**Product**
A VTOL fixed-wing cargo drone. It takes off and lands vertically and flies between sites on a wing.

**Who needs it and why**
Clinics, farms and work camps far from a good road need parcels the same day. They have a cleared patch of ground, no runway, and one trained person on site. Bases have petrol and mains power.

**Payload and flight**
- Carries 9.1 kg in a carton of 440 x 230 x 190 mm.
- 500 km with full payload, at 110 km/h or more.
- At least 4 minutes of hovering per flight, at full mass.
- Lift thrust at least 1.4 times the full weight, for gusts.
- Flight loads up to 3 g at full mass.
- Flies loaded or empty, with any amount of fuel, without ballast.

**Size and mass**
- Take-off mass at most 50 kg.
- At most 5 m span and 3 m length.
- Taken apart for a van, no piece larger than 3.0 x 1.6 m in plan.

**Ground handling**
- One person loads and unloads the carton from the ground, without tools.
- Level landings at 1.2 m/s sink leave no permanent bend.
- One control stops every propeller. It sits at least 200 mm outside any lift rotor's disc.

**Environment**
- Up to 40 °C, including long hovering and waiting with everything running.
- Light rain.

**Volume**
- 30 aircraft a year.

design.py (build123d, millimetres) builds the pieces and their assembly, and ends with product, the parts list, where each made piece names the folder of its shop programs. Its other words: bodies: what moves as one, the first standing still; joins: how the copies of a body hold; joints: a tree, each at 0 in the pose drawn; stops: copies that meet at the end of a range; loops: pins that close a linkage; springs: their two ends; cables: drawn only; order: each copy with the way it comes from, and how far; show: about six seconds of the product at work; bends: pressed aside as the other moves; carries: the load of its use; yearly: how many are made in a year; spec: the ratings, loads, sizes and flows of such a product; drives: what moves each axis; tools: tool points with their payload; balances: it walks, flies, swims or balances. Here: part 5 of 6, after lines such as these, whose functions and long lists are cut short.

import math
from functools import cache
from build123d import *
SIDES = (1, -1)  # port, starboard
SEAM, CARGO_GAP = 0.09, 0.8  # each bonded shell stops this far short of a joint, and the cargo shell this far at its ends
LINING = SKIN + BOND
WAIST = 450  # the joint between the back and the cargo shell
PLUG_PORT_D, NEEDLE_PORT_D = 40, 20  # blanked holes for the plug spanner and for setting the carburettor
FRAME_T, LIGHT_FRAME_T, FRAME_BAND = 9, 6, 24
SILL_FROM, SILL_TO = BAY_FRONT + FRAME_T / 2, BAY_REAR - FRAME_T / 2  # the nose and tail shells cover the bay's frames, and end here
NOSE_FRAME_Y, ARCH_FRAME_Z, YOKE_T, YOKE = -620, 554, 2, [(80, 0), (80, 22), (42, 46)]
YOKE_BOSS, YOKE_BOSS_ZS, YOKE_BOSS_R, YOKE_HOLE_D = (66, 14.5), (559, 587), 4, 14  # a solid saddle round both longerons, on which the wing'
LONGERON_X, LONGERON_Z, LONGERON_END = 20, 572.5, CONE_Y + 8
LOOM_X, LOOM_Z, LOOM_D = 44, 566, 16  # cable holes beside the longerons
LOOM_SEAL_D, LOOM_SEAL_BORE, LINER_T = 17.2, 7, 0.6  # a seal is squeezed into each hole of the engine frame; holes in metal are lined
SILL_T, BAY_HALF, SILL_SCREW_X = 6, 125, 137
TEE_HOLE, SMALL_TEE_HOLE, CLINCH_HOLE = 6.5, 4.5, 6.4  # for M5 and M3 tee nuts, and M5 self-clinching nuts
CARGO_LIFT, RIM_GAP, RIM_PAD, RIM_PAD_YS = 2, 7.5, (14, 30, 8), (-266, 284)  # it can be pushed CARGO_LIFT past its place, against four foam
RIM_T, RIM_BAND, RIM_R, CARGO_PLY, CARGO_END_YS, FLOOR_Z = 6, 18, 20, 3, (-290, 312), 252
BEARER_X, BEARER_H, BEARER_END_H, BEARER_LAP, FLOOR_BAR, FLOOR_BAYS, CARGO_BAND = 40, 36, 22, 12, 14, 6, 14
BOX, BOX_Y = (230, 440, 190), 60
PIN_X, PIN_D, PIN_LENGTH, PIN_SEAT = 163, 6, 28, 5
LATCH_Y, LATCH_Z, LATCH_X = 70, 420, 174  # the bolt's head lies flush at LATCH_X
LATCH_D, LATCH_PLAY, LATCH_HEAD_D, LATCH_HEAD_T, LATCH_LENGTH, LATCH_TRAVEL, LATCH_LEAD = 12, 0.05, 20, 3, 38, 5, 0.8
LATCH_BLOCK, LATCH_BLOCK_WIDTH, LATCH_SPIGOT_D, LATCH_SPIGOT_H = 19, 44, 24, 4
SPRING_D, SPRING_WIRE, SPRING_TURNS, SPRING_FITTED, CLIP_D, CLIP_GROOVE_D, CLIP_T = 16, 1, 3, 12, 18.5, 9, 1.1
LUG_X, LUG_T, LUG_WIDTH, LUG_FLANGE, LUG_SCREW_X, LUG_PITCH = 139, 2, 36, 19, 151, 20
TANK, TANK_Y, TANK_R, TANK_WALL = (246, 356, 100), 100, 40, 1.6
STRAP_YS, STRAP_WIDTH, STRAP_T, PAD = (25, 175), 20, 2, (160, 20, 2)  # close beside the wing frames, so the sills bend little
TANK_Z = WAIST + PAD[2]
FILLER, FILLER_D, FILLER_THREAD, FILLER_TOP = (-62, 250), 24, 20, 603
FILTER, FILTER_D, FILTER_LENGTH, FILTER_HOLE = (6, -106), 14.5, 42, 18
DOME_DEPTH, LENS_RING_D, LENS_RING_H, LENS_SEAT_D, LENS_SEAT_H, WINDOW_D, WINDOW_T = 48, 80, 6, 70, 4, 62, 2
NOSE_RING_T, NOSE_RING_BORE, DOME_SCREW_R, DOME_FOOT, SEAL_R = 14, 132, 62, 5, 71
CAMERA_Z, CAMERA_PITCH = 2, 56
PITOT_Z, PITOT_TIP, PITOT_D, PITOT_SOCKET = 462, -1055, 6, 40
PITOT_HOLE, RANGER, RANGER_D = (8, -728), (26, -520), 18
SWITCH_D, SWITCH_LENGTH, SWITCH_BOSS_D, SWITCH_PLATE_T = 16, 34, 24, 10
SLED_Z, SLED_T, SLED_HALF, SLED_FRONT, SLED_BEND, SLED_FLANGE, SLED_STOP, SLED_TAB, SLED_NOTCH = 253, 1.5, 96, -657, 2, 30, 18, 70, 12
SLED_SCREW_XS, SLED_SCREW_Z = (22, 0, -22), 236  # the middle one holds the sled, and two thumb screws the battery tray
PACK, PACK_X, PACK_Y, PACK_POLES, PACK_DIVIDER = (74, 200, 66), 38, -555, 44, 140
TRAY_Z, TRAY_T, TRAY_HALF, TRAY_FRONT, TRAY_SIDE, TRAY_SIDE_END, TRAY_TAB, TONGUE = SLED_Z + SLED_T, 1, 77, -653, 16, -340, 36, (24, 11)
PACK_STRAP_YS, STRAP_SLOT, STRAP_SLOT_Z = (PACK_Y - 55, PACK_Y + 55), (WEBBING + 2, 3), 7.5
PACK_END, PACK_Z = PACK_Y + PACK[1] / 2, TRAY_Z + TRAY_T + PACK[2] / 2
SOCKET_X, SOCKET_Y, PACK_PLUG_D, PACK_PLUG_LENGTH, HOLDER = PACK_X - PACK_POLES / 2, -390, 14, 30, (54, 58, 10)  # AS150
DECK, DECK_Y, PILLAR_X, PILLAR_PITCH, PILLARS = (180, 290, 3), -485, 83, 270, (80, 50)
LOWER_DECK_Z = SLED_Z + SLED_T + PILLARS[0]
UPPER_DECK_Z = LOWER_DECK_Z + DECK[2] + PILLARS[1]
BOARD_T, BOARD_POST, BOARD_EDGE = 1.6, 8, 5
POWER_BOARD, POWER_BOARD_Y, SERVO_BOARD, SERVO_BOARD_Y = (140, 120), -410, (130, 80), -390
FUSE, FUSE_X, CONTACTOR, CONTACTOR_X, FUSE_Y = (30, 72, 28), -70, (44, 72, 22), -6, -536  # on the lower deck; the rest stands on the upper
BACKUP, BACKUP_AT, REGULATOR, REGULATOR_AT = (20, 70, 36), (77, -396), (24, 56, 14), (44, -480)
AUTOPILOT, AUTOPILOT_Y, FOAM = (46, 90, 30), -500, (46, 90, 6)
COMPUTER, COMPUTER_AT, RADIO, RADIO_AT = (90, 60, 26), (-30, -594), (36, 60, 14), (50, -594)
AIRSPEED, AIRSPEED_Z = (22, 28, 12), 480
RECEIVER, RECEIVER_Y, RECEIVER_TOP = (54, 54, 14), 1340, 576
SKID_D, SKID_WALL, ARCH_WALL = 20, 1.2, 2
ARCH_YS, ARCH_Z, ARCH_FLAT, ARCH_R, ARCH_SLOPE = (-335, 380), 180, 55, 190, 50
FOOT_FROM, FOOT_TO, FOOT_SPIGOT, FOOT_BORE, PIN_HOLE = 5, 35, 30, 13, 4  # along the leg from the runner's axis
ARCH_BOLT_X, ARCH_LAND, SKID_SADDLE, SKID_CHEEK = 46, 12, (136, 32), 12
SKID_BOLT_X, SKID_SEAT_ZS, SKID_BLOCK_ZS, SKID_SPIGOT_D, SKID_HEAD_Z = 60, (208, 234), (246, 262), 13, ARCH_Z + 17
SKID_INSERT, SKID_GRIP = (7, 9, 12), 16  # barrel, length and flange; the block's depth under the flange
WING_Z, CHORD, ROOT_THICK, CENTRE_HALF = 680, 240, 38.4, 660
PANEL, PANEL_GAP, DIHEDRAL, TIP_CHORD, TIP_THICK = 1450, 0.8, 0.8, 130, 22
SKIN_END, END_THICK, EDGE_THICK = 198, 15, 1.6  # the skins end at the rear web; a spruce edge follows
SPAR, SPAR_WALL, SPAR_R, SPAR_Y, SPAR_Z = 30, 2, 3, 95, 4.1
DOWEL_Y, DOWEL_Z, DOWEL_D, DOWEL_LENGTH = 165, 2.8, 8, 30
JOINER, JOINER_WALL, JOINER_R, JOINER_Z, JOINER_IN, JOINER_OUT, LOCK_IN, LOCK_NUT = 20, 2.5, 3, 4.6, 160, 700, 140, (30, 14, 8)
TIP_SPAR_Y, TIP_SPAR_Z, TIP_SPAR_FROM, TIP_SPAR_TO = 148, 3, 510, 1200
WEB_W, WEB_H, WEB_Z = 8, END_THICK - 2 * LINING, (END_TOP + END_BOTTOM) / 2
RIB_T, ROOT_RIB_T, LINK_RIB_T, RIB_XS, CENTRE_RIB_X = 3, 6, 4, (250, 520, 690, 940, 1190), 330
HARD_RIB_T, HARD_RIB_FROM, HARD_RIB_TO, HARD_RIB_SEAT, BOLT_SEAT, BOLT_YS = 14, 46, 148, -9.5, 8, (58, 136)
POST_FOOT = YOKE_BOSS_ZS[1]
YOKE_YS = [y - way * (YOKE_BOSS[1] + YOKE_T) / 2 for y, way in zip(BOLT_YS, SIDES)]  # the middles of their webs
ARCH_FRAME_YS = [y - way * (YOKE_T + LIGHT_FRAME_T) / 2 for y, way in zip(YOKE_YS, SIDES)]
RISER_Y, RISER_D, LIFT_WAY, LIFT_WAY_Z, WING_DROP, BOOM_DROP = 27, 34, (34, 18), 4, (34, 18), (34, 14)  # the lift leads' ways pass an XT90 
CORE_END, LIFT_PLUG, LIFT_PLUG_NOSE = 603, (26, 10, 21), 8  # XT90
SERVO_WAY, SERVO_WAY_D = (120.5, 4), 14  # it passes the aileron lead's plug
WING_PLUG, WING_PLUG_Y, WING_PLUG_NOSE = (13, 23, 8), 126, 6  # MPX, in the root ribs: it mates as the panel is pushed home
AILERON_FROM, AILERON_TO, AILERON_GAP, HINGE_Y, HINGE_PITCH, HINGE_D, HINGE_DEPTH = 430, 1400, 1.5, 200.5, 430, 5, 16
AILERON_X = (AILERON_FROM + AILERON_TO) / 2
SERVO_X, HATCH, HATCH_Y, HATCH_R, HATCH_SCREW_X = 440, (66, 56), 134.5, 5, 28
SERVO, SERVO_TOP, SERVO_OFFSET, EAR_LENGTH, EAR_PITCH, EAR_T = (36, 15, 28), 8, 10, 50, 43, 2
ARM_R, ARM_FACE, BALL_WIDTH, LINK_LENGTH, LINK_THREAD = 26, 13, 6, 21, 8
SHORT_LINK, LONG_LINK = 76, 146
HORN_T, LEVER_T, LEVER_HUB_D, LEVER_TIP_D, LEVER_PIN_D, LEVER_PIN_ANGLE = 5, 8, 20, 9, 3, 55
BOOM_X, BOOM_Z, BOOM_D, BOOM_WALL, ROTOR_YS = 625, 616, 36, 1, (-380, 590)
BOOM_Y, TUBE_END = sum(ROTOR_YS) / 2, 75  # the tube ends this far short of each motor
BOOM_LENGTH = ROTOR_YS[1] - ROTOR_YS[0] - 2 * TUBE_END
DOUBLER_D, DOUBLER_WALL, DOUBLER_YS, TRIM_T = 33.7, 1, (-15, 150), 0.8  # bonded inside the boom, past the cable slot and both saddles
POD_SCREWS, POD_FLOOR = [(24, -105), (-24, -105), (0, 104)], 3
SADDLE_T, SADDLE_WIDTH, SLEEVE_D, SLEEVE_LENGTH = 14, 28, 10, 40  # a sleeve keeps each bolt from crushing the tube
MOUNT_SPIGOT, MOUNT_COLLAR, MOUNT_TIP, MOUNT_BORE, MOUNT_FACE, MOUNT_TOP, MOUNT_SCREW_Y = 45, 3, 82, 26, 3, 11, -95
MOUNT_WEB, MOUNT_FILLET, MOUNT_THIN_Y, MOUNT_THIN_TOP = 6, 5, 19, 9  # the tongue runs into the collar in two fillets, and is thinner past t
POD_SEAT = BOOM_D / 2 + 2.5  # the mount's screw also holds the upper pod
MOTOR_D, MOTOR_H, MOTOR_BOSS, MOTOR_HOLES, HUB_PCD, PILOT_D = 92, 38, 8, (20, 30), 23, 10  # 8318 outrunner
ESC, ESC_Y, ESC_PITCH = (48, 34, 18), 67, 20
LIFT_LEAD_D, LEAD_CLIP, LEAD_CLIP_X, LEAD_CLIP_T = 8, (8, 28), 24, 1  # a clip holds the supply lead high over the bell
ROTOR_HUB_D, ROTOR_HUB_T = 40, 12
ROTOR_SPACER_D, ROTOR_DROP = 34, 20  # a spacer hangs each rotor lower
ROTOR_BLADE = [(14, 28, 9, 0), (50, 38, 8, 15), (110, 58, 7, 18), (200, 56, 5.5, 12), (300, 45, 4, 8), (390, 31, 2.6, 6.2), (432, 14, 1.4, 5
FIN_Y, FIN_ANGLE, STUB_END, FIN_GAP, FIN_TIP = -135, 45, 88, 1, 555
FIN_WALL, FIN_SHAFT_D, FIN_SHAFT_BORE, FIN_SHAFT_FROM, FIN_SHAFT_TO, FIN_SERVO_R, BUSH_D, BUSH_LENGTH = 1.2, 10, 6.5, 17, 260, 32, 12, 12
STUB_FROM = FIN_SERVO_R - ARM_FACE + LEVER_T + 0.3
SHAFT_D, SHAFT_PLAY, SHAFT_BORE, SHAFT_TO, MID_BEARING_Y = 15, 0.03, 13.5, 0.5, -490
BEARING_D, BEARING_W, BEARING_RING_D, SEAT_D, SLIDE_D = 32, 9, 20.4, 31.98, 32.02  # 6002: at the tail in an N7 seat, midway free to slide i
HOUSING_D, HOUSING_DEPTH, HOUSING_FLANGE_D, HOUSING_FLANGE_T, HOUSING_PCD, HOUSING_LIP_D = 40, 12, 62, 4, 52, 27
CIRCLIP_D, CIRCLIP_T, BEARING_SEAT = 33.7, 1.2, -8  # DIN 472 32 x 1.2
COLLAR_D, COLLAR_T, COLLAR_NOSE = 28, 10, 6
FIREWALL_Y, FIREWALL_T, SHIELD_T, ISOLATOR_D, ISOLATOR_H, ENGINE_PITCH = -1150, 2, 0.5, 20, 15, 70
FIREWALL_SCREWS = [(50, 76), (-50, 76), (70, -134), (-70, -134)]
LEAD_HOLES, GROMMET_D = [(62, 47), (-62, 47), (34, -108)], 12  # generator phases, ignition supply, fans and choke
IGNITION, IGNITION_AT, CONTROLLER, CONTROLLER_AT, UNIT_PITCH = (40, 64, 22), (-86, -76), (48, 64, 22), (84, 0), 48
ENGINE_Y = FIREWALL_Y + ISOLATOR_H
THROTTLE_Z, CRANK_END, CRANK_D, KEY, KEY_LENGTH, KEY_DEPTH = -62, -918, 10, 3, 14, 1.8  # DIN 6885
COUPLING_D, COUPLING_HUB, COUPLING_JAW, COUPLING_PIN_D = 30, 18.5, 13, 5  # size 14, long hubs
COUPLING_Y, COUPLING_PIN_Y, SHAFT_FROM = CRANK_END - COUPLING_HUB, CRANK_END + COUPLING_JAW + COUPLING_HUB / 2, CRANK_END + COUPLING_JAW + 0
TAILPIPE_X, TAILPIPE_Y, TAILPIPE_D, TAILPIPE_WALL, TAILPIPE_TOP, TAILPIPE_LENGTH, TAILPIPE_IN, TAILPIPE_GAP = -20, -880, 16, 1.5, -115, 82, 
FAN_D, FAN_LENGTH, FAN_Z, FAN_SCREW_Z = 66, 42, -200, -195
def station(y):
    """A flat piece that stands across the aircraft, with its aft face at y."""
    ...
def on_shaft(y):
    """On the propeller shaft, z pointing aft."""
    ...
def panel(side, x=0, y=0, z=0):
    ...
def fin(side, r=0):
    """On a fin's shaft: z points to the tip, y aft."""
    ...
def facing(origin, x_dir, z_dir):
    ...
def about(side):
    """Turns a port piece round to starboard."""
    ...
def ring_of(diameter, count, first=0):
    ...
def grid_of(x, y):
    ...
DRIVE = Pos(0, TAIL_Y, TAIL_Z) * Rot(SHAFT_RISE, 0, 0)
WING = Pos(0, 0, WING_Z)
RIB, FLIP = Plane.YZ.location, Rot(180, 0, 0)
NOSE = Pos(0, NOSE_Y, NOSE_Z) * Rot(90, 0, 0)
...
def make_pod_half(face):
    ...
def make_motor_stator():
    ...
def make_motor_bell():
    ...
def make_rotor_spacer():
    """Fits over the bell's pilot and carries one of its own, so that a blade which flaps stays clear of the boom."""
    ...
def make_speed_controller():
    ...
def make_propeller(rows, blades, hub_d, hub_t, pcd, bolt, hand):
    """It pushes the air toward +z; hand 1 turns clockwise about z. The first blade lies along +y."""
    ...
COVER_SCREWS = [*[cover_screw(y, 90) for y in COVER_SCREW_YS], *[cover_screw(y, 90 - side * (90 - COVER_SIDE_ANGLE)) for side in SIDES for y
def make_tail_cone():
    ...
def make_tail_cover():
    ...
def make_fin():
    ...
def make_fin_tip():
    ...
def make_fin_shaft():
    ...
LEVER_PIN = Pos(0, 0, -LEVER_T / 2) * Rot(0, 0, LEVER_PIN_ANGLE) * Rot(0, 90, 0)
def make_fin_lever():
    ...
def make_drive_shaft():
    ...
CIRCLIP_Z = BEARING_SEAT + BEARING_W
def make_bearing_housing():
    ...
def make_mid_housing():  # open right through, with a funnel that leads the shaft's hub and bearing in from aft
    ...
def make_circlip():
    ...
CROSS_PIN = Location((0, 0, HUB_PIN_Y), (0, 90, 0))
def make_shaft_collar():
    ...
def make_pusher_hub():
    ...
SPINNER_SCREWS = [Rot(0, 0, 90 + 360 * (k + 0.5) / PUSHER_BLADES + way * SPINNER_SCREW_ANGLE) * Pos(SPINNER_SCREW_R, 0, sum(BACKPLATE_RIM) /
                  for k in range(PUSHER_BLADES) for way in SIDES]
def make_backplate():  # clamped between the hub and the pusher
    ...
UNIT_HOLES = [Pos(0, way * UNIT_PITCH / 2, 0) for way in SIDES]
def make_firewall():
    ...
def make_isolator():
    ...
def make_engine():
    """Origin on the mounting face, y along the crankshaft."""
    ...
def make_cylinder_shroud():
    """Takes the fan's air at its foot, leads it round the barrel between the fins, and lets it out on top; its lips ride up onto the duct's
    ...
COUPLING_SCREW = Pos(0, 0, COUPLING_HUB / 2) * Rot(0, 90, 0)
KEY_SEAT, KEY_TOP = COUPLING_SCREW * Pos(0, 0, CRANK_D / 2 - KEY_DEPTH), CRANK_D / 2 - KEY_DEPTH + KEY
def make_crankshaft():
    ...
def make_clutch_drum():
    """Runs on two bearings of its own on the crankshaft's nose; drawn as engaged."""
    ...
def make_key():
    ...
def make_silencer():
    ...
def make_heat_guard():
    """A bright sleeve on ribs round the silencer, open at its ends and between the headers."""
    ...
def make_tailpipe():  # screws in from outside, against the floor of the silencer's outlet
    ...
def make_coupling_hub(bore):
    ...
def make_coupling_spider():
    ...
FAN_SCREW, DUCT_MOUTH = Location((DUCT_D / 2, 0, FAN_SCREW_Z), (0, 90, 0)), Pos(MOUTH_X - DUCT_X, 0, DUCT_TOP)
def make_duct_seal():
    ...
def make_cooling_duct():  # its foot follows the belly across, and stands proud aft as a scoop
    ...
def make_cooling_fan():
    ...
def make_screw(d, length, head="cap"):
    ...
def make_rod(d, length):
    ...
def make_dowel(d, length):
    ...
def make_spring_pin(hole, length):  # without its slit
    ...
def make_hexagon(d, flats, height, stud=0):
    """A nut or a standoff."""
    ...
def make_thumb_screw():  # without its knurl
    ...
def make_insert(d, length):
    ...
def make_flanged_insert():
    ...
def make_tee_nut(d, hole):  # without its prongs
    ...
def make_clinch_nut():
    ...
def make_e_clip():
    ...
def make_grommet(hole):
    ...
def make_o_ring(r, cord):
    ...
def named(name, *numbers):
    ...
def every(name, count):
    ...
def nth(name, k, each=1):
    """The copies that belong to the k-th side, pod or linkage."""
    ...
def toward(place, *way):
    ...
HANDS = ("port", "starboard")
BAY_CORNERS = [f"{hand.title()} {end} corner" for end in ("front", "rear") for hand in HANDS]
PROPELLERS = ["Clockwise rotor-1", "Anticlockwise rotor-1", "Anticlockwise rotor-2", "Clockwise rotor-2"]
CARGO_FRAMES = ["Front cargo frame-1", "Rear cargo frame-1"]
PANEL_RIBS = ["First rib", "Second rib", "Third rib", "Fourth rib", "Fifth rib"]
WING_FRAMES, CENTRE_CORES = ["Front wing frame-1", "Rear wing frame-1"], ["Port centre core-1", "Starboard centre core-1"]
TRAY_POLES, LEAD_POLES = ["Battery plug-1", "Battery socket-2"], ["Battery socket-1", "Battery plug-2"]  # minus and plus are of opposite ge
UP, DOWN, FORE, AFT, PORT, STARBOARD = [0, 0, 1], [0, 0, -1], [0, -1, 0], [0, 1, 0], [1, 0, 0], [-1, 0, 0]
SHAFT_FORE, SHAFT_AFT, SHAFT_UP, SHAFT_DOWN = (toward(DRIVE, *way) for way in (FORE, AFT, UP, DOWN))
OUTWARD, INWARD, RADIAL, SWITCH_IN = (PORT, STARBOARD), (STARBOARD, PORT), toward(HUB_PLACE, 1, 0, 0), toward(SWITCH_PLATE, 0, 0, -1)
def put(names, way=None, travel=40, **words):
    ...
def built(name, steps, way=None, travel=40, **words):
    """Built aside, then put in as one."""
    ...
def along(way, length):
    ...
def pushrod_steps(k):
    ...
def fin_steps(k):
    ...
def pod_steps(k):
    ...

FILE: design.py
def boom_steps(k):
    """The rear rotor's lead is threaded before the saddles' sleeves go in."""
    boom = [put(nth("Boom tube", k)), put(nth("Boom doubler", k), FORE, BOOM_LENGTH / 2 + DOUBLER_YS[1] - BOOM_Y + 10), put([*nth("Boom edge trim", k), *nth("Boom saddle", k, 2)], UP),
            *[put(nth(name, k, 2), DOWN, 65) for name in ("Saddle sleeve", "Saddle washer", "Saddle bolt")], put(nth("Boom pylon", k), UP, 70), *pod_steps(2 * k), *pod_steps(2 * k + 1)]
    plugs = [put(nth("Plug hatch", k)), *[put([*nth("Lift socket", n), *nth("Lift plug", n)], UP, 15) for n in (2 * k, 2 * k + 1)]]
    return [*built(f"{HANDS[k]} boom", boom, DOWN), put(nth("Wing bolt", k + 2, 2), UP, 50), *built(f"{HANDS[k]} plugs", plugs, DOWN), put(nth("Plug hatch screw", k, 2), DOWN, 12)]


def panel_steps(k):
    hand, place = HANDS[k].title(), panel(SIDES[k])
    outward, inward, up, down = (toward(place, *way) for way in (OUTWARD[k], INWARD[k], UP, DOWN))
    ribs = [f"{name}-{k + 1}" for name in PANEL_RIBS]
    aileron = [put(nth("Aileron", k)), put(nth("Aileron horn", k), down), put(nth("Horn insert", k), outward, 6),
               *[put([*nth("Hinge fork", 3 * k + n), *nth("Hinge tongue", 3 * k + n)], FORE, 15) for n in range(3)]]
    servo = [put(f"{hand} servo hatch-1"), put([*nth("Servo", k), *nth("Servo arm", k)], up), put(nth("Servo screw", k, 2), outward, 12)]
    steps = [put(nth("Joiner spar", k)), put(nth("Joiner nut", k), inward), put(ribs[:3], outward, JOINER_OUT), put(nth("Root rib", k + 2), inward, JOINER_IN + 10), put([*nth("Wing dowel", k), *nth("Wing plug", k)], inward, 15),
             put(nth("Tip spar", k), outward, 200), put(ribs[3:], outward, 520), put(nth("Panel web", k), AFT),
             *built(f"{HANDS[k]} lower skin", [put(f"{hand} lower skin-1"), put(f"{hand} nose tape-1", AFT), put(f"{hand} servo frame-1", up)], down), put(f"{hand} winglet-1", outward, 30),
             put(f"{hand} upper skin-1", up), put(f"{hand} panel core-1", in_place="poured"), put([*nth("Inner edge", k), *nth("Tip edge", k)], AFT), *built(f"{HANDS[k]} aileron", aileron, AFT),
             *built(f"{HANDS[k]} aileron servo", servo, down), put(nth("Hatch screw", k, 2), down, 12), *pushrod_steps(k)]
    return [*built(f"{HANDS[k]} panel", steps, outward, JOINER_IN + 10), put(nth("Joiner bolt", k), UP, 20)]


def deck_steps(k, deck, board):
    return [put(deck), put(nth("Board post", k, 4), UP), put(nth("Post screw", k, 4), DOWN, 10), put(board, UP), put(nth("Board screw", k, 4), UP, 10)]


def runner_steps(k):
    feet, leg = named("Skid foot", k + 1, k + 3), toward(FEET[k], 0, 0, 1)
    plugs = [put(nth("Runner plug", n), toward(RUNNER_TIPS[n], 0, 0, 1), 15) for n in (2 * k, 2 * k + 1)]
    return built(f"{HANDS[k]} runner", [put(nth("Skid runner", k)), put(feet, leg), *plugs], along(leg, -1))


SKIDS = [put(every("Skid arch", 2)), *runner_steps(0), *runner_steps(1), put(every("Foot pin", 4), FORE, 25)]
DRIVE_SHAFT = [
    put("Drive shaft-1"), put("Shaft collar-1", SHAFT_AFT, 30),
    *built("tail bearing", [put("Bearing housing-1"), put(["Bearing outer ring-2", "Bearing inner ring-2"], SHAFT_AFT, 15), put("Bearing circlip-1", SHAFT_AFT, 6)], SHAFT_AFT, 20),
    put("Pusher hub-1", SHAFT_AFT), put("Hub pin-1", RADIAL, 30), put(["Bearing outer ring-1", "Bearing inner ring-1"], SHAFT_FORE, MID_BEARING_Y - SHAFT_FROM + 10),
    put("Shaft coupling hub-1", SHAFT_FORE), put("Coupling pin-1", RADIAL, 32)]
FRAMEWORK = [
    put("Rear bay frame-1"), put(every("Longeron", 2), FORE, 900),
    *[step for k, end, way in ((1, "rear", FORE), (0, "front", AFT)) for step in built(f"{end} wing frame", [
        put(WING_FRAMES[k]), put(nth("Wing yoke", k), way, 10), put(nth("Yoke edge trim", k, 2), way, 10)], FORE, 500)],
    *built("front frame", [put("Front bay frame-1"), put(every("Sled nut", 3), FORE, 10)], FORE, 15),
    *built("engine frame", [put("Engine frame-1"), put(every("Loom seal", 2), SHAFT_FORE, 10), put(every("Firewall nut", 4), SHAFT_AFT, 10), put("Fire shield-1", SHAFT_AFT, 10)], AFT, 850),
    *built("shaft frame", [put("Shaft frame-1"), put(every("Housing nut", 3), SHAFT_AFT, 10), put("Mid housing-1", SHAFT_FORE, 15), put(every("Mid housing screw", 3), SHAFT_FORE, 20)], AFT, 180),
    *[step for k in (0, 1) for step in built(f"{HANDS[k]} sill", [put(nth("Sill", k)), put(nth("Sill nut", k, 2), UP, 10)], OUTWARD[k], 60)],
    put(every("Sled rail", 2), FORE, 15), put("Nose frame-1", FORE, 15), put("Airspeed sensor-1", FORE, 15),
    *built("front skid block", [put("Front skid block-1"), put(nth("Skid insert", 0, 2), UP, 40)], FORE),
    *built("rear skid block", [put("Rear skid block-1"), put(nth("Skid insert", 1, 2), UP, 40)], DOWN, 60),
    put(every("Wing post", 4), UP), put(every("Post bolt", 4), DOWN, 45),
    *built("tail cone", [put("Tail cone-1"), put(every("Tail insert", 3), SHAFT_AFT, 10), *fin_steps(0), *fin_steps(1)], AFT, 20)]
SHELLS = [
    *[step for k in (0, 1) for step in built(f"{HANDS[k]} tail shell", [
        put(f"{HANDS[k].title()} tail shell-1"), put(nth("Cooling duct", k), SHAFT_UP, 60), put(nth("Cooling fan", k), SHAFT_DOWN, 80), put(nth("Fan screw", k), OUTWARD[k], 10),
        put(nth("Duct seal", k), SHAFT_UP, 10), put(nth("Plug port cap", k), toward(PLUG_PORTS[k], 0, 0, 1), 10)], OUTWARD[k], 200)],
    put("Needle port cap-1", toward(NEEDLE_PORT, 0, 0, 1), 10),
    *built("port nose shell", [put("Port nose shell-1"), put("Rangefinder-1", UP, 15), *built("nose ring", [put("Nose ring-1"), put(every("Nose insert", 3), FORE, 10)], STARBOARD, 90)], PORT, 200),
    *built("starboard nose shell", [put("Starboard nose shell-1"), put("Switch plate-1", SWITCH_IN, 15), put(["Arming plug-1", "Kill switch-1"], along(SWITCH_IN, -1)),
                                    put(every("Switch nut", 2), SWITCH_IN, 30)], STARBOARD, 200),
    put("Pitot fairing-1", UP), put("Pitot probe-1", FORE, 45),
    put(["Front skid saddle-1", "Rear skid saddle-1"], DOWN), put(every("Skid washer", 4), DOWN, 30), put([*every("Front skid bolt", 2), *every("Rear skid bolt", 2)], DOWN, 85),
    *built("skids", SKIDS, DOWN), put(every("Arch bolt", 4), FORE, 45), put(every("Arch nut", 4), AFT, 10)]
ENGINE_MODULE = [
    put(["Engine-1", "Crankshaft-1", "Clutch drum-1", *every("Cylinder shroud", 2), "Silencer-1", "Heat guard-1", "Throttle lever-1"]), put(every("Engine isolator", 4), SHAFT_FORE, 10),
    put("Coupling key-1", RADIAL, 5), put("Engine coupling hub-1", SHAFT_AFT, 25), put("Coupling screw-1", RADIAL, 15), put("Coupling spider-1", SHAFT_AFT, 15),
    *built("firewall", [put("Firewall-1"), put(every("Firewall grommet", 3), SHAFT_FORE, 10), put("Filter grommet-1", SHAFT_FORE, 10),
                        put(["Servo-5", "Servo arm-5", "Ignition unit-1"], SHAFT_AFT), put(every("Throttle servo screw", 2), SHAFT_AFT, 12), put(every("Throttle servo nut", 2), SHAFT_FORE, 25),
                        put(["Generator controller-1", "Fuel filter-1"], SHAFT_FORE, 25), put(nth("Unit screw", 0, 2), SHAFT_FORE, 10), put(nth("Unit screw", 1, 2), SHAFT_AFT, 10)], SHAFT_FORE),
    put(every("Isolator screw", 4), SHAFT_FORE, 12), *pushrod_steps(4)]
SLED = [
    put("Sled-1"), put(every("Lower pillar", 4), UP), put(nth("Pillar screw", 0, 4), DOWN, 12),
    *built("lower deck", [*deck_steps(0, "Lower deck-1", "Power board-1"), put(["Main fuse-1", "Contactor-1"], UP)], UP), put(every("Upper pillar", 4), UP, 15),
    *built("upper deck", [*deck_steps(1, "Upper deck-1", "Servo board-1"), put(["Autopilot pad-1", "Mission computer-1", "Telemetry radio-1", *every("Backup battery", 2), *every("Regulator", 2)], UP),
                          put("Autopilot-1", UP)], UP), put(nth("Pillar screw", 1, 4), UP, 12)]
BATTERY_TRAY = [put("Battery tray-1"), put("Socket holder-1", UP), put(TRAY_POLES, AFT, 30), put(every("Lift battery", 2), UP), put(every("Battery strap", 2), in_place="wound")]
EQUIPMENT = [
    *built("engine module", ENGINE_MODULE, path=[along(SHAFT_FORE, 385), along(DOWN, 400)]),
    put(every("Firewall screw", 4), path=[along(SHAFT_FORE, 150), along(DOWN, 400)]), put("Tailpipe-1", SHAFT_DOWN, TAILPIPE_LENGTH + 15),
    *built("drive shaft", DRIVE_SHAFT, SHAFT_AFT, SHAFT_TO - CRANK_END + 10), put(every("Tail housing screw", 3), SHAFT_AFT, 30),
    *built("tail cover", [put("Tail cover-1"), put("Satellite receiver-1", DOWN)], UP, 70), *[put(nth("Cover screw", k), toward(place, 0, 0, 1), 12) for k, place in enumerate(COVER_SCREWS)],
    *built("sled", SLED, path=[along(AFT, 360), along(DOWN, 250)]), put("Sled screw-1", AFT, 20),
    *built("battery tray", BATTERY_TRAY, path=[along(AFT, 370), along(DOWN, 200)]), put(every("Tray screw", 2), AFT, 20), put(LEAD_POLES, path=[along(AFT, 110), along(DOWN, 200)]),
    put(named("Tank pad", 3, 4), DOWN), put(["Fuel tank-1", "Tank outlet-1", "Fuel clunk-1", "Fuel level sensor-1"], DOWN, 170),
    *[step for k in (0, 1) for step in built(f"tank strap {k + 1}", [put(nth("Tank strap", k)), put(nth("Tank pad", k), UP, 10)], DOWN)],
    put(every("Sill screw", 4), DOWN, 15), put("Dome seal-1", FORE, 10),
    *built("sensor dome", [put("Sensor dome-1"), put("Camera-1", AFT, 50), put(every("Camera screw", 2), AFT, 12), put("Lens ring-1", FORE, 10), put("Camera window-1", FORE, 10)], FORE),
    put(every("Dome washer", 3), FORE, 50), put(every("Dome screw", 3), FORE, 50)]
CENTRE_WING = [
    put("Centre spar-1"), *[put([*nth("Hard rib", k), *nth("Centre rib", k), *nth("Hard rib", k + 2)], OUTWARD[k], CENTRE_HALF) for k in (0, 1)],
    *[put(named("Rib sleeve", k + 1, k + 3), OUTWARD[k], HARD_RIB_T + 2) for k in (0, 1)],
    *[put(nth(name, k), OUTWARD[k], JOINER_IN + 5) for name in ("Joiner socket", "Root rib", "Wing socket") for k in (0, 1)], put("Centre web-1", AFT),
    *built("lower centre skin", [put("Lower centre skin-1"), put("Centre nose tape-1", AFT), put(every("Plug frame", 2), UP)], DOWN), put("Upper centre skin-1", UP),
    put(CENTRE_CORES, in_place="poured"), put("Centre edge-1", AFT)]
CARGO = [
    put("Cargo shell-1"), put(["Front cargo end-1", "Rear cargo end-1", *CARGO_FRAMES], UP, 250), put(every("Floor bearer", 2), UP, 240), put("Cargo floor-1", UP, 200),
    *[put(nth(name, k), way[k], travel) for k in (0, 1) for name, way, travel in (("Latch block", INWARD, 10), ("Latch spring", OUTWARD, 20), ("Latch bolt", OUTWARD, 40), ("Latch clip", (UP, UP), 30))],
    put("Cargo rim-1", UP, 15), put(every("Locating pin", 2), UP, 15), put(every("Rim pad", 4), UP, 10),
    *[step for k in (0, 1) for step in built(f"{HANDS[k]} lug", [put(nth("Latch lug", k)), put(nth("Lug nut", k, 2), DOWN, 10)],
                                             path=[along(DOWN, CARGO_LIFT), along(INWARD[k], 25)])],
    put("Cargo box-1", UP, 200), put("Cargo strap-1", in_place="wound")]
CLOSING = [  # the lugs are set with the cargo shell in place, before the back is bonded on
    put([f"{name}-1" for name in BAY_CORNERS], DOWN, 30), *built("cargo", CARGO, DOWN, 60), put(every("Lug washer", 4), UP, 10), put(every("Lug screw", 4), UP, 15), put("Back shell-1", UP, 230), put("Filler cap-1", UP, 20), put("Wing pylon-1", UP, 80)]
ORDER = [
    *FRAMEWORK, *SHELLS, *EQUIPMENT, *CLOSING, *built("centre wing", CENTRE_WING, UP), put(every("Wing bolt", 4), UP, 50), *boom_steps(0), *boom_steps(1), *panel_steps(0), *panel_steps(1),
    put("Spinner backplate-1", SHAFT_AFT, 40), put("Pusher-1", SHAFT_AFT, 25), put(every("Pusher screw", 4), SHAFT_AFT, 40), put("Spinner-1", SHAFT_AFT, 60),
    *[put(nth("Spinner screw", k), toward(HUB_PLACE * place, 0, 0, 1), 10) for k, place in enumerate(SPINNER_SCREWS)],
    *[put(names, toward(place, *UP), travel) for k, place in enumerate(ROTORS) for names, travel in ((nth("Rotor spacer", k), 12), (PROPELLERS[k], 12), (nth("Rotor screw", k, 4), 45))]]


if __name__ == "__main__":
    hatch_screws = [panel(side, *place) * FLIP for side in SIDES for place in HATCH_SCREWS]
    hinges = [panel(side, x, HINGE_Y, WEB_Z) for side in SIDES for x in HINGE_XS]
    joiners = [panel(side, 0, SPAR_Y, JOINER_Z) * about(side) for side in SIDES]
    horns = [panel(side, SERVO_X + ARM_FACE - HORN_T / 2) for side in SIDES]
    bearings = [on_shaft(MID_BEARING_Y - LIGHT_FRAME_T) * Rot(0, 180, 0), on_shaft(0)]
    housing_screws = [place * hole * Pos(0, 0, HOUSING_FLANGE_T) for place in bearings for hole in ring_of(HOUSING_PCD, 3, 270)]
    couplings = [HUB_PLACE * Pos(0, 0, COUPLING_Y), HUB_PLACE * Pos(0, 0, COUPLING_PIN_Y + COUPLING_HUB / 2) * Rot(0, 180, 0)]
    hub, tank = HUB_PLACE, Pos(0, TANK_Y, TANK_Z)
    units = [WALL * Pos(*IGNITION_AT, 0) * Rot(0, 180, 0), WALL * Pos(*CONTROLLER_AT, FIREWALL_T)]
    sill_holes, lug_holes = ([Pos(side * x, y, WAIST) for side in SIDES for y in ys] for x, ys in ((SILL_SCREW_X, STRAP_YS), (LUG_SCREW_X, LUG_YS)))
    sled_holes = [Pos(x, SILL_FROM, SLED_SCREW_Z) for x in SLED_SCREW_XS]
    skid_bolts = [[Pos(side * SKID_BOLT_X, y, 0) for side in SIDES] for y in ARCH_YS]
    cheeks = [[Pos(side * ARCH_BOLT_X, y - way * SKID_SADDLE[1] / 2, ARCH_Z) * Rot(90 * way, 0, 0) for y in ARCH_YS for side in SIDES] for way in SIDES]
    dome_feet = [NOSE * place * Pos(0, 0, DOME_FOOT) for place in ring_of(2 * DOME_SCREW_R, 3, 90)]
    sleeves = [Pos(side * BOOM_X, y, BOOM_Z - BOOM_D / 2) for side in SIDES for y in BOLT_YS]
    decks = [Pos(0, 0, z + DECK[2]) for z in (LOWER_DECK_Z, UPPER_DECK_Z)]
    lift_plugs = [bay * Pos(0, y, LIFT_WAY_Z) * about(side) for side, bay in zip(SIDES, PLUG_BAYS) for y in LIFT_PLUG_YS]
    wing_plugs = [panel(side, 0, WING_PLUG_Y, SERVO_WAY[1]) * about(side) for side in SIDES]
    pack_plugs = [Pos(side * SOCKET_X, SOCKET_Y, PACK_Z) * Rot(90 * side, 0, 0) for side in SIDES]
    board_posts = [deck * place for deck, places in zip(decks, BOARD_PLACES) for place in places]
    ranger_z = skin_where(RANGER[1], -90, 0, lambda p: p.X < RANGER[0] + 12, LINING + 0.1).Z

    tapping, small_screw, set_screw, tee_nut = make_screw(2.9, 9.5, "pan"), make_screw(3, 6, "button"), make_rod(4, 6), make_tee_nut(5, TEE_HOLE)
    rotor = lambda hand: make_propeller(ROTOR_BLADE, 2, ROTOR_HUB_D, ROTOR_HUB_T, HUB_PCD, 4, hand)
    copies = lambda piece, places: [place * piece for place in places]

    assembly = Compound(children=[
        Location() * make_nose_shell(1),  # Port nose shell-1
        Location() * make_nose_shell(-1),  # Starboard nose shell-1
        Location() * make_tail_shell(1),  # Port tail shell-1
        Location() * make_tail_shell(-1),  # Starboard tail shell-1
        Location() * make_back_shell(),  # Back shell-1
        Location() * make_bay_corner(0, 1),  # Port front corner-1
        Location() * make_bay_corner(0, -1),  # Starboard front corner-1
        Location() * make_bay_corner(1, 1),  # Port rear corner-1
        Location() * make_bay_corner(1, -1),  # Starboard rear corner-1
        NOSE_FRAME * make_nose_frame(),  # Nose frame-1
        FRONT_FRAME * make_front_frame(),  # Front bay frame-1
        REAR_FRAME * make_rear_frame(),  # Rear bay frame-1
        station(ARCH_FRAME_YS[0] + LIGHT_FRAME_T / 2) * make_arch_frame(0),  # Front wing frame-1
        station(ARCH_FRAME_YS[1] + LIGHT_FRAME_T / 2) * make_arch_frame(1),  # Rear wing frame-1
        *copies(make_wing_yoke(), [Pos(0, y + way * YOKE_T / 2, 0) * about(-way) * Rot(90, 0, 0) for y, way in zip(YOKE_YS, SIDES)]),  # Wing yoke
        *copies(make_disc(LOOM_D + 2 * LINER_T - 0.04, YOKE_T, LOOM_D), [station(y) * Pos(side * LOOM_X, LOOM_Z, -YOKE_T / 2) for y in YOKE_YS for side in SIDES]),  # Yoke edge trim
        ENGINE_FRAME * make_engine_frame(),  # Engine frame-1
        FIRE_SHIELD * make_fire_shield(),  # Fire shield-1
        *copies(make_disc(LOOM_SEAL_D, LIGHT_FRAME_T, LOOM_SEAL_BORE), LOOM_SEALS),  # Loom seal
        *copies(make_blanking_grommet(PLUG_PORT_D), PLUG_PORTS),  # Plug port cap
        NEEDLE_PORT * make_blanking_grommet(NEEDLE_PORT_D),  # Needle port cap-1
        SHAFT_FRAME * make_shaft_frame(),  # Shaft frame-1
        *copies(make_longeron(), [Pos(side * LONGERON_X, 0, LONGERON_Z) for side in SIDES]),  # Longeron
        *copies(make_rail(), [Pos(side * RAIL_X, SILL_FROM - RAIL_LENGTH / 2, RAIL_Z) * about(side) for side in SIDES]),  # Sled rail
        *copies(make_sill(), [Pos(0, 0, WAIST + SILL_T / 2) * Rot(0, 90 - 90 * side, 0) for side in SIDES]),  # Sill
        *copies(tee_nut, [hole * Pos(0, 0, SILL_T) for hole in sill_holes]),  # Sill nut
        *copies(make_screw(5, 10, "button"), [hole * Pos(0, 0, -STRAP_T) * FLIP for hole in sill_holes]),  # Sill screw
        *copies(make_latch_lug(), [Pos(side * LUG_X, LATCH_Y, WAIST) * about(side) for side in SIDES]),  # Latch lug
        *copies(make_clinch_nut(), [hole * Pos(0, 0, -LUG_T) * FLIP for hole in lug_holes]),  # Lug nut
        *copies(make_disc(10, 1, 5.3), [hole * Pos(0, 0, SILL_T) for hole in lug_holes]),  # Lug washer
        *copies(make_screw(5, 12, "button"), [hole * Pos(0, 0, SILL_T + 1) for hole in lug_holes]),  # Lug screw

        Location() * make_cargo_shell(),  # Cargo shell-1
        Pos(0, 0, RIM_UNDER) * make_cargo_rim(),  # Cargo rim-1
        *copies(make_rim_pad(), RIM_PADS),  # Rim pad
        station(CARGO_END_YS[0]) * make_cargo_end(0),  # Front cargo end-1
        station(CARGO_END_YS[1]) * make_cargo_end(1),  # Rear cargo end-1
        station(CARGO_FRAME_YS[0] + CARGO_PLY / 2) * make_cargo_frame(0),  # Front cargo frame-1
        station(CARGO_FRAME_YS[1] + CARGO_PLY / 2) * make_cargo_frame(1),  # Rear cargo frame-1
        *copies(make_floor_bearer(), [Pos(side * BEARER_X, 0, FLOOR_UNDER) * RIB for side in SIDES]),  # Floor bearer
        Pos(0, 0, FLOOR_UNDER) * make_cargo_floor(),  # Cargo floor-1
        *copies(make_dowel(PIN_D, PIN_LENGTH), [Pos(side * PIN_X, LATCH_Y, RIM_UNDER - PIN_SEAT) for side in SIDES]),  # Locating pin
        *copies(make_latch_block(), LATCHES),  # Latch block
        *copies(make_latch_bolt(), LATCHES),  # Latch bolt
        *copies(make_latch_spring(), [latch * Pos(0, 0, -LATCH_HEAD_T - SPRING_FITTED) for latch in LATCHES]),  # Latch spring
        *copies(make_e_clip(), [latch * Pos(0, 0, -LATCH_BLOCK - CLIP_T) * Rot(0, 0, -90) for latch in LATCHES]),  # Latch clip
        Pos(0, BOX_Y, FLOOR_Z) * make_cargo_box(),  # Cargo box-1
        Pos(0, BOX_Y, FLOOR_Z + (BOX[2] - CARGO_PLY) / 2) * Rot(0, 0, 90) * make_webbing(BOX[1], BOX[2] + CARGO_PLY),  # Cargo strap-1

        tank * make_tank(),  # Fuel tank-1
        tank * OUTLET * make_tank_outlet(),  # Tank outlet-1
        CLUNK_PLACE * make_clunk(),  # Fuel clunk-1
        *copies(make_tank_strap(), [Pos(0, y, WAIST - STRAP_T) for y in STRAP_YS]),  # Tank strap
        *copies(make_tank_pad(), [*[Pos(0, y, WAIST) for y in STRAP_YS], *[Pos(0, y, TANK_Z + TANK[2]) for y in ARCH_FRAME_YS]]),  # Tank pad
        Pos(*FILLER, FILLER_TOP) * make_filler_cap(),  # Filler cap-1
        Pos(40, TANK_Y - TANK[1] / 2, TANK_Z + 45) * Rot(90, 0, 0) * make_unit((24, 70, 8)),  # Fuel level sensor-1
        WALL * Pos(*FILTER, 0) * make_fuel_filter(),  # Fuel filter-1

        NOSE * make_nose_ring(),  # Nose ring-1
        *copies(make_insert(3, 6), [NOSE * place for place in ring_of(2 * DOME_SCREW_R, 3, 90)]),  # Nose insert
        NOSE * Pos(0, 0, -0.8) * make_o_ring(SEAL_R, 2),  # Dome seal-1
        NOSE * make_sensor_dome(),  # Sensor dome-1
        *copies(make_disc(6, 0.5, 3.1), dome_feet),  # Dome washer
        *copies(make_screw(3, 12), [foot * Pos(0, 0, 0.5) for foot in dome_feet]),  # Dome screw
        NOSE * Pos(0, 0, DOME_DEPTH) * make_lens_ring(),  # Lens ring-1
        NOSE * Pos(0, 0, DOME_DEPTH + 2) * make_disc(WINDOW_D, WINDOW_T),  # Camera window-1
        NOSE * Pos(0, 0, CAMERA_Z) * make_camera(),  # Camera-1
        *copies(tapping, [NOSE * Pos(way * CAMERA_PITCH / 2, 0, CAMERA_Z - 3) * FLIP for way in SIDES]),  # Camera screw
        Location() * make_pitot_fairing(),  # Pitot fairing-1
        Pos(0, PITOT_TIP, PITOT_Z) * Rot(90, 0, 0) * make_pitot_probe(),  # Pitot probe-1
        Pos(*RANGER, ranger_z) * make_rangefinder(),  # Rangefinder-1
        SWITCH_PLATE * make_switch_plate(),  # Switch plate-1
        SWITCHES[0] * make_panel_switch((16, 8, 14)),  # Arming plug-1
        SWITCHES[1] * make_panel_switch((4, 4, 14)),  # Kill switch-1
        *copies(make_hexagon(SWITCH_D, 19, 3), [place * Pos(0, 0, -SWITCH_PLATE_T - 3) for place in SWITCHES]),  # Switch nut
        NOSE_FRAME * Pos(0, AIRSPEED_Z, LIGHT_FRAME_T) * about(-1) * make_unit(AIRSPEED),  # Airspeed sensor-1
        Pos(0, RECEIVER_Y, RECEIVER_TOP - RECEIVER[2]) * about(-1) * make_unit(RECEIVER),  # Satellite receiver-1

        Pos(0, 0, SLED_Z) * make_sled(),  # Sled-1
        *copies(tee_nut, [hole * Pos(0, -FRAME_T, 0) * Rot(90, 0, 0) for hole in sled_holes]),  # Sled nut
        sled_holes[1] * Pos(0, SLED_T, 0) * Rot(-90, 0, 0) * make_screw(5, 14, "button"),  # Sled screw-1
        Pos(0, 0, TRAY_Z) * make_battery_tray(),  # Battery tray-1
        *copies(make_thumb_screw(), [hole * Pos(0, SLED_T + TRAY_T, 0) * Rot(-90, 0, 0) for hole in sled_holes[::2]]),  # Tray screw
        Pos(0, 0, TRAY_Z + TRAY_T) * make_socket_holder(),  # Socket holder-1
        *copies(make_pack_plug(False), pack_plugs),  # Battery socket
        *copies(make_pack_plug(True), pack_plugs),  # Battery plug
        *copies(make_lift_battery(), [Pos(side * PACK_X, PACK_Y, TRAY_Z + TRAY_T) for side in SIDES]),  # Lift battery
        *copies(make_pack_strap(), [Pos(0, y, TRAY_Z) for y in PACK_STRAP_YS]),  # Battery strap
        *copies(make_hexagon(4, 7, PILLARS[0]), [place * Pos(0, 0, TRAY_Z) * Rot(0, 0, 30) for place in PILLAR_PLACES]),  # Lower pillar
        *copies(make_hexagon(4, 7, PILLARS[1], 10), [decks[0] * place for place in PILLAR_PLACES]),  # Upper pillar
        *copies(make_screw(4, 10, "button"), [place * end for end in (Pos(0, 0, SLED_Z) * FLIP, decks[1]) for place in PILLAR_PLACES]),  # Pillar screw
        Pos(0, 0, LOWER_DECK_Z) * make_deck(0),  # Lower deck-1
        Pos(0, 0, UPPER_DECK_Z) * make_deck(1),  # Upper deck-1
        *copies(make_hexagon(3, 5.5, BOARD_POST), board_posts),  # Board post
        *copies(small_screw, [post * Pos(0, 0, -DECK[2]) * FLIP for post in board_posts]),  # Post screw
        *copies(small_screw, [post * Pos(0, 0, BOARD_POST + BOARD_T) for post in board_posts]),  # Board screw
        decks[0] * Pos(0, POWER_BOARD_Y, BOARD_POST) * make_board(POWER_BOARD),  # Power board-1
        decks[0] * Pos(FUSE_X, FUSE_Y, 0) * make_unit(FUSE),  # Main fuse-1
        decks[0] * Pos(CONTACTOR_X, FUSE_Y, 0) * make_unit(CONTACTOR, 2, 5),  # Contactor-1
        decks[1] * Pos(0, SERVO_BOARD_Y, BOARD_POST) * make_board(SERVO_BOARD),  # Servo board-1
        *copies(make_unit(BACKUP), [decks[1] * Pos(side * BACKUP_AT[0], BACKUP_AT[1], 0) for side in SIDES]),  # Backup battery
        *copies(make_unit(REGULATOR, fins=3), [decks[1] * Pos(side * REGULATOR_AT[0], REGULATOR_AT[1], 0) for side in SIDES]),  # Regulator
        decks[1] * Pos(0, AUTOPILOT_Y, 0) * make_foam_pad(),  # Autopilot pad-1
        decks[1] * Pos(0, AUTOPILOT_Y, FOAM[2]) * make_unit(AUTOPILOT, 3),  # Autopilot-1
        decks[1] * Pos(*COMPUTER_AT, 0) * make_unit(COMPUTER, 3, 7),  # Mission computer-1
        decks[1] * Pos(*RADIO_AT, 0) * make_unit(RADIO, 2, 4),  # Telemetry radio-1

        *copies(make_skid_arch(), [Pos(0, y, ARCH_Z) for y in ARCH_YS]),  # Skid arch
        *copies(make_skid_runner(), RUNNERS),  # Skid runner
        *copies(make_skid_foot(), FEET),  # Skid foot
        *copies(make_spring_pin(PIN_HOLE, SKID_D), [foot * FOOT_PIN for foot in FEET]),  # Foot pin
        *copies(make_tube_plug(), RUNNER_TIPS),  # Runner plug
        Location() * make_skid_saddle(0),  # Front skid saddle-1
        Location() * make_skid_saddle(1),  # Rear skid saddle-1
        Location() * make_skid_block(0),  # Front skid block-1
        Location() * make_skid_block(1),  # Rear skid block-1
        *copies(make_flanged_insert(), [place * Pos(0, 0, z + SKID_GRIP) for places, z in zip(skid_bolts, SKID_SEAT_ZS) for place in places]),  # Skid insert
        *copies(make_disc(10, 1, 5.3), [place * Pos(0, 0, SKID_HEAD_Z) * FLIP for places in skid_bolts for place in places]),  # Skid washer
        *copies(make_screw(5, 30), [place * Pos(0, 0, SKID_HEAD_Z - 1) * FLIP for place in skid_bolts[0]]),  # Front skid bolt
        *copies(make_screw(5, 55), [place * Pos(0, 0, SKID_HEAD_Z - 1) * FLIP for place in skid_bolts[1]]),  # Rear skid bolt
        *copies(make_screw(5, 40, "button"), cheeks[0]),  # Arch bolt
        *copies(make_hexagon(5, 8, 6.2), cheeks[1]),  # Arch nut

        *copies(make_wing_post(), [Pos(side * LONGERON_X, y, POST_FOOT) for side in SIDES for y in BOLT_YS]),  # Wing post
        *copies(make_screw(6, 40, "button"), [Pos(side * LONGERON_X, y, YOKE_BOSS_ZS[0]) * FLIP for side in SIDES for y in BOLT_YS]),  # Post bolt
        Location() * make_wing_pylon(),  # Wing pylon-1
        WING * make_centre_skin(1),  # Upper centre skin-1
        WING * make_centre_skin(-1),  # Lower centre skin-1
        WING * Pos(0, SPAR_Y, SPAR_Z) * make_centre_spar(),  # Centre spar-1
        WING * make_centre_core(1),  # Port centre core-1
        WING * make_centre_core(-1),  # Starboard centre core-1
        WING * Pos(-SPAR_HALF, 0, 0) * make_nose_tape(0, 0, 2 * SPAR_HALF),  # Centre nose tape-1
        *copies(make_joiner_socket(), [WING * Pos(0, SPAR_Y, SPAR_Z) * about(side) for side in SIDES]),  # Joiner socket
        *copies(make_hard_rib(), [WING * Pos(x, 0, 0) * RIB for x in HARD_RIB_XS]),  # Hard rib
        *copies(make_disc(SERVO_WAY_D - 0.04, HARD_RIB_T, SERVO_WAY_D - 2 * LINER_T), [WING * Pos(x, 0, 0) * RIB * Pos(*SERVO_WAY, -HARD_RIB_T / 2) for x in HARD_RIB_XS]),  # Rib sleeve
        *copies(make_centre_rib(), [WING * Pos(side * CENTRE_RIB_X, 0, 0) * RIB for side in SIDES]),  # Centre rib
        *copies(make_root_rib(), [*[WING * Pos(side * (SPAR_HALF + ROOT_RIB_T / 2), 0, 0) * RIB for side in SIDES], *[panel(side, ROOT_RIB_T / 2) * RIB for side in SIDES]]),  # Root rib
        WING * Pos(0, SKIN_END - WEB_W / 2, WEB_Z) * make_web(CENTRE_WEB, 2 * CENTRE_HALF),  # Centre web-1
        WING * make_trailing_edge(EDGE_LENGTHS["centre"], grooved_edge()),  # Centre edge-1
        *copies(make_screw(6, 30), [WING * Pos(x, y, BOLT_SEAT) for x in HARD_RIB_XS for y in BOLT_YS]),  # Wing bolt
        *copies(make_screw(5, 16, "button"), [WING * Pos(side * LOCK.X, SPAR_Y, SPAR_Z + SPAR / 2) for side in SIDES]),  # Joiner bolt
        *copies(make_plug_frame(), PLUG_BAYS),  # Plug frame
        *copies(make_plug_hatch(), PLUG_BAYS),  # Plug hatch
        *copies(tapping, [bay * Pos(*screw) * FLIP for bay in PLUG_BAYS for screw in PLUG_SCREWS]),  # Plug hatch screw
        *copies(make_plug(LIFT_PLUG, LIFT_PLUG_NOSE, False), lift_plugs),  # Lift socket
        *copies(make_plug(LIFT_PLUG, LIFT_PLUG_NOSE, True), lift_plugs),  # Lift plug
        *copies(make_plug(WING_PLUG, WING_PLUG_NOSE, False), wing_plugs),  # Wing socket
        *copies(make_plug(WING_PLUG, WING_PLUG_NOSE, True), wing_plugs),  # Wing plug

        panel(1) * make_panel_skin(1, 1),  # Port upper skin-1
        panel(1) * make_panel_skin(1, -1),  # Port lower skin-1
        panel(-1) * make_panel_skin(-1, 1),  # Starboard upper skin-1
        panel(-1) * make_panel_skin(-1, -1),  # Starboard lower skin-1
        panel(1) * make_panel_core(1),  # Port panel core-1
        panel(-1) * make_panel_core(-1),  # Starboard panel core-1
        panel(1) * make_nose_tape(*PANEL_TAPE, 1),  # Port nose tape-1
        panel(-1) * make_nose_tape(*PANEL_TAPE, -1),  # Starboard nose tape-1
        *copies(make_joiner(), joiners),  # Joiner spar
        *copies(make_joiner_nut(), [joiner * Pos(-LOCK_IN, 0, JOINER / 2 - JOINER_WALL) for joiner in joiners]),  # Joiner nut
        *copies(make_tip_spar(), [panel(side, (TIP_SPAR_FROM + TIP_SPAR_TO) / 2, TIP_SPAR_Y, TIP_SPAR_Z) for side in SIDES]),  # Tip spar
        *copies(make_panel_rib(0), [panel(side, RIB_XS[0]) * RIB for side in SIDES]),  # First rib
        *copies(make_panel_rib(1), [panel(side, RIB_XS[1]) * RIB for side in SIDES]),  # Second rib
        *copies(make_panel_rib(2), [panel(side, RIB_XS[2]) * RIB for side in SIDES]),  # Third rib
        *copies(make_panel_rib(3), [panel(side, RIB_XS[3]) * RIB for side in SIDES]),  # Fourth rib
        *copies(make_panel_rib(4), [panel(side, RIB_XS[4]) * RIB for side in SIDES]),  # Fifth rib
        *copies(make_dowel(DOWEL_D, DOWEL_LENGTH), [panel(side, ROOT_RIB_T + 4, DOWEL_Y, DOWEL_Z) * Rot(0, -90 * side, 0) for side in SIDES]),  # Wing dowel
        *copies(make_web(PANEL_WEB, PANEL, HINGE_XS), [panel(side, PANEL / 2, SKIN_END - WEB_W / 2, WEB_Z) * Rot(0, 90 - 90 * side, 0) for side in SIDES]),  # Panel web
        *copies(make_trailing_edge(EDGE_LENGTHS["inner"], grooved_edge()), [panel(side, EDGE_LENGTHS["inner"] / 2) for side in SIDES]),  # Inner edge
        *copies(make_trailing_edge(EDGE_LENGTHS["tip"], edge_section(EDGE_Y)), [panel(side, PANEL - SEAM - EDGE_LENGTHS["tip"] / 2) for side in SIDES]),  # Tip edge
        panel(1) * make_winglet(1),  # Port winglet-1
        panel(-1) * make_winglet(-1),  # Starboard winglet-1
        *copies(make_aileron(), [panel(side, AILERON_X) for side in SIDES]),  # Aileron
        *copies(make_hinge_fork(), hinges),  # Hinge fork
        *copies(make_hinge_tongue(), hinges),  # Hinge tongue
        *copies(make_aileron_horn(), horns),  # Aileron horn
        *copies(make_insert(3, 4), [lever * Pos(ARM_R, 0, 0) for lever in LEVERS[:2]]),  # Horn insert
        panel(1) * make_servo_frame(1),  # Port servo frame-1
        panel(-1) * make_servo_frame(-1),  # Starboard servo frame-1
        panel(1) * make_servo_hatch(1),  # Port servo hatch-1
        panel(-1) * make_servo_hatch(-1),  # Starboard servo hatch-1
        *copies(tapping, hatch_screws),  # Hatch screw

        *copies(make_servo(), SERVOS),  # Servo
        *copies(make_arm(5.9, SERVO_TOP - ARM_FACE - 5.9, -3), [lever * Rot(0, 0, -90 * hand) * Pos(-span, 0, 0) * Rot(0, 0, 90 * hand) for lever, (_, span, hand, _) in zip(LEVERS, LINKS)]),  # Servo arm
        *copies(tapping, [servo * ear * Pos(0, 0, EAR_T) for servo in SERVOS[:4] for ear in EARS]),  # Servo screw
        *copies(make_screw(3, 10, "button"), [SERVOS[4] * ear * Pos(0, 0, EAR_T) for ear in EARS]),  # Throttle servo screw
        *copies(make_hexagon(3, 5.5, 4), [SERVOS[4] * ear * Pos(0, 0, -FIREWALL_T) * FLIP * Rot(0, 0, 30) for ear in EARS]),  # Throttle servo nut
        *copies(make_ball_link(), BALLS),  # Ball link
        *copies(make_link_ball(), BALLS),  # Link ball
        *copies(make_hexagon(3, 5.5, 2.4), [ball * Pos(LINK_LENGTH, 0, 0) * Rot(0, 90, 0) for ball in BALLS]),  # Pushrod nut
        *copies(make_screw(3, 10), [ball * Pos(0, 0, BALL_WIDTH / 2) for ball in BALLS]),  # Link screw
        *copies(make_rod(3, SHORT_LINK - 2 * (LINK_LENGTH - LINK_THREAD)), [BALLS[k] * Pos(LINK_LENGTH - LINK_THREAD, 0, 0) * Rot(0, -90, 0) for k in (0, 2, 8)]),  # Short pushrod
        *copies(make_rod(3, LONG_LINK - 2 * (LINK_LENGTH - LINK_THREAD)), [BALLS[k] * Pos(LINK_LENGTH - LINK_THREAD, 0, 0) * Rot(0, -90, 0) for k in (4, 6)]),  # Long pushrod

        *copies(make_boom_tube(), [Pos(side * BOOM_X, BOOM_Y, BOOM_Z) for side in SIDES]),  # Boom tube
        *copies(make_boom_doubler(), [Pos(side * BOOM_X, BOOM_Y, BOOM_Z) for side in SIDES]),  # Boom doubler
        *copies(make_edge_trim(), [Pos(side * BOOM_X, BOOM_Y, BOOM_Z) for side in SIDES]),  # Boom edge trim
        *copies(make_boom_saddle(), [Pos(side * BOOM_X, y, BOOM_Z) * Rot(90, 0, 0) for side in SIDES for y in BOLT_YS]),  # Boom saddle
        *copies(make_disc(SLEEVE_D, SLEEVE_LENGTH, 6.3), sleeves),  # Saddle sleeve
        *copies(make_disc(12, 1.6, 6.4), [sleeve * FLIP for sleeve in sleeves]),  # Saddle washer
        *copies(make_screw(6, 60, "button"), [sleeve * FLIP * Pos(0, 0, 1.6) for sleeve in sleeves]),  # Saddle bolt
        *copies(make_boom_pylon(), [Pos(side * BOOM_X, 0, 0) for side in SIDES]),  # Boom pylon
        *copies(make_motor_mount(), PODS),  # Motor mount
        *copies(make_screw(4, 10, "button"), [pod * Pos(0, MOUNT_SCREW_Y, POD_SEAT) for pod in PODS]),  # Mount screw
        *copies(make_pod_half(1), PODS),  # Upper pod
        *copies(make_pod_half(-1), PODS),  # Lower pod

        *copies(tapping, [pod * Pos(x, y, -POD_FLOOR) * FLIP for pod in PODS for x, y in POD_SCREWS]),  # Pod screw
        *copies(make_motor_stator(), MOTORS),  # Motor stator
        *copies(make_motor_bell(), MOTORS),  # Motor bell
        *copies(make_rotor_spacer(), [place * Pos(0, 0, -ROTOR_DROP) for place in ROTORS]),  # Rotor spacer
        *copies(make_screw(4, 14), [tongue * hole * Pos(0, 0, MOUNT_TOP) for tongue in TONGUES for hole in grid_of(*MOTOR_HOLES)]),  # Motor screw
        *copies(make_speed_controller(), [tongue * Pos(0, ESC_Y, MOUNT_FACE) for tongue in TONGUES]),  # Speed controller
        *copies(make_screw(3, 10, "button"), [tongue * hole * Pos(0, 0, MOUNT_THIN_TOP) for tongue in TONGUES for hole in ESC_SCREWS]),  # Controller screw
        *copies(make_lead_clip(), [tongue * Pos(*LEAD_CLIP, MOUNT_THIN_TOP) for tongue in TONGUES]),  # Lead clip
        *copies(small_screw, [tongue * Pos(*LEAD_CLIP, MOUNT_THIN_TOP + LEAD_CLIP_T) for tongue in TONGUES]),  # Clip screw
        *copies(rotor(-1), [ROTORS[0], ROTORS[3]]),  # Clockwise rotor
        *copies(rotor(1), [ROTORS[1], ROTORS[2]]),  # Anticlockwise rotor
        *copies(make_screw(4, 40), [place * hole * Pos(0, 0, ROTOR_HUB_T) for place in ROTORS for hole in ring_of(HUB_PCD, 4, 45)]),  # Rotor screw

        Location() * make_tail_cone(),  # Tail cone-1
        Location() * make_tail_cover(),  # Tail cover-1
        *copies(tapping, COVER_SCREWS),  # Cover screw
        *copies(make_fin(), [fin(side) for side in SIDES]),  # Fin
        *copies(make_fin_tip(), [fin(side) for side in SIDES]),  # Fin tip
        *copies(make_fin_shaft(), [facing(fin(side, FIN_SHAFT_FROM).position, Plane(lever * LEVER_PIN).z_dir, Plane(fin(side)).z_dir) for side, lever in zip(SIDES, FIN_LEVERS)]),  # Fin shaft
        *copies(make_disc(BUSH_D, BUSH_LENGTH, FIN_SHAFT_D + 0.02), [fin(side, r) for side in SIDES for r in (STUB_FROM, STUB_END - BUSH_LENGTH)]),  # Fin bush
        *copies(make_fin_lever(), FIN_LEVERS),  # Fin lever
        *copies(make_spring_pin(LEVER_PIN_D, LEVER_HUB_D), [lever * LEVER_PIN for lever in FIN_LEVERS]),  # Lever pin

        WALL * make_firewall(),  # Firewall-1
        WALL * Pos(*FILTER, 0) * make_grommet(FILTER_HOLE),  # Filter grommet-1
        *copies(make_grommet(GROMMET_D), [WALL * Pos(*hole, 0) for hole in LEAD_HOLES]),  # Firewall grommet
        *copies(tee_nut, [ENGINE_FRAME * Pos(x, y, 0) * FLIP for x, y in FIREWALL_SCREWS]),  # Firewall nut
        *copies(make_screw(5, 12, "button"), [WALL * Pos(x, y, FIREWALL_T) for x, y in FIREWALL_SCREWS]),  # Firewall screw
        *copies(make_isolator(), [on_shaft(FIREWALL_Y) * hole for hole in grid_of(ENGINE_PITCH, ENGINE_PITCH)]),  # Engine isolator
        *copies(make_screw(5, 8), [WALL * hole * Pos(0, 0, FIREWALL_T) for hole in grid_of(ENGINE_PITCH, ENGINE_PITCH)]),  # Isolator screw
        ENGINE_PLACE * make_engine(),  # Engine-1
        hub * Pos(0, 0, ENGINE_Y) * make_crankshaft(),  # Crankshaft-1
        hub * Pos(0, 0, ENGINE_Y) * make_clutch_drum(),  # Clutch drum-1
        *copies(make_cylinder_shroud(), CYLINDERS),  # Cylinder shroud
        ENGINE_PLACE * make_silencer(),  # Silencer-1
        ENGINE_PLACE * make_heat_guard(),  # Heat guard-1
        LEVERS[4] * make_arm(4.9, 0, ISOLATOR_H - ARM_FACE + 47.9),  # Throttle lever-1
        units[0] * make_unit(IGNITION, screws=2),  # Ignition unit-1
        units[1] * make_unit(CONTROLLER, 2, 6, 2),  # Generator controller-1
        *copies(small_screw, [place * hole * Pos(0, 0, -FIREWALL_T) * FLIP for place in units for hole in UNIT_HOLES]),  # Unit screw
        DRIVE * Pos(TAILPIPE_X, TAILPIPE_Y, TAILPIPE_TOP - TAILPIPE_LENGTH) * make_tailpipe(),  # Tailpipe-1
        *copies(make_cooling_duct(), DUCTS),  # Cooling duct
        *copies(make_duct_seal(), [duct * DUCT_MOUTH for duct in DUCTS]),  # Duct seal
        *copies(make_cooling_fan(), [duct * Pos(0, 0, FAN_Z) for duct in DUCTS]),  # Cooling fan
        *copies(small_screw, [duct * FAN_SCREW for duct in DUCTS]),  # Fan screw
        couplings[0] * make_coupling_hub(CRANK_D),  # Engine coupling hub-1
        couplings[1] * make_coupling_hub(SHAFT_D),  # Shaft coupling hub-1
        hub * Pos(0, 0, CRANK_END) * make_coupling_spider(),  # Coupling spider-1
        couplings[0] * KEY_SEAT * make_key(),  # Coupling key-1
        couplings[0] * COUPLING_SCREW * Pos(0, 0, KEY_TOP + 6) * set_screw,  # Coupling screw-1
        hub * Pos(0, 0, COUPLING_PIN_Y) * Rot(0, 90, 0) * make_spring_pin(COUPLING_PIN_D, COUPLING_D),  # Coupling pin-1
        hub * make_drive_shaft(),  # Drive shaft-1
        bearings[0] * make_mid_housing(),  # Mid housing-1
        bearings[1] * make_bearing_housing(),  # Bearing housing-1
        *copies(make_disc(BEARING_D, BEARING_W, BEARING_RING_D + 0.1), [place * Pos(0, 0, BEARING_SEAT) for place in bearings]),  # Bearing outer ring
        *copies(make_disc(BEARING_RING_D, BEARING_W, SHAFT_D), [place * Pos(0, 0, BEARING_SEAT) for place in bearings]),  # Bearing inner ring
        bearings[1] * Pos(0, 0, CIRCLIP_Z) * make_circlip(),  # Bearing circlip-1
        *copies(make_screw(3, 12), housing_screws[:3]),  # Mid housing screw
        *copies(make_tee_nut(3, SMALL_TEE_HOLE), [screw * Pos(0, 0, -HOUSING_FLANGE_T - LIGHT_FRAME_T) * FLIP for screw in housing_screws[:3]]),  # Housing nut
        *copies(make_screw(3, 10), housing_screws[3:]),  # Tail housing screw
        *copies(make_insert(3, 6), [screw * Pos(0, 0, -HOUSING_FLANGE_T) for screw in housing_screws[3:]]),  # Tail insert
        hub * Pos(0, 0, BEARING_SEAT) * make_shaft_collar(),  # Shaft collar-1
        hub * make_pusher_hub(),  # Pusher hub-1
        hub * CROSS_PIN * make_spring_pin(PIN_HOLE, COLLAR_D),  # Hub pin-1
        hub * make_backplate(),  # Spinner backplate-1
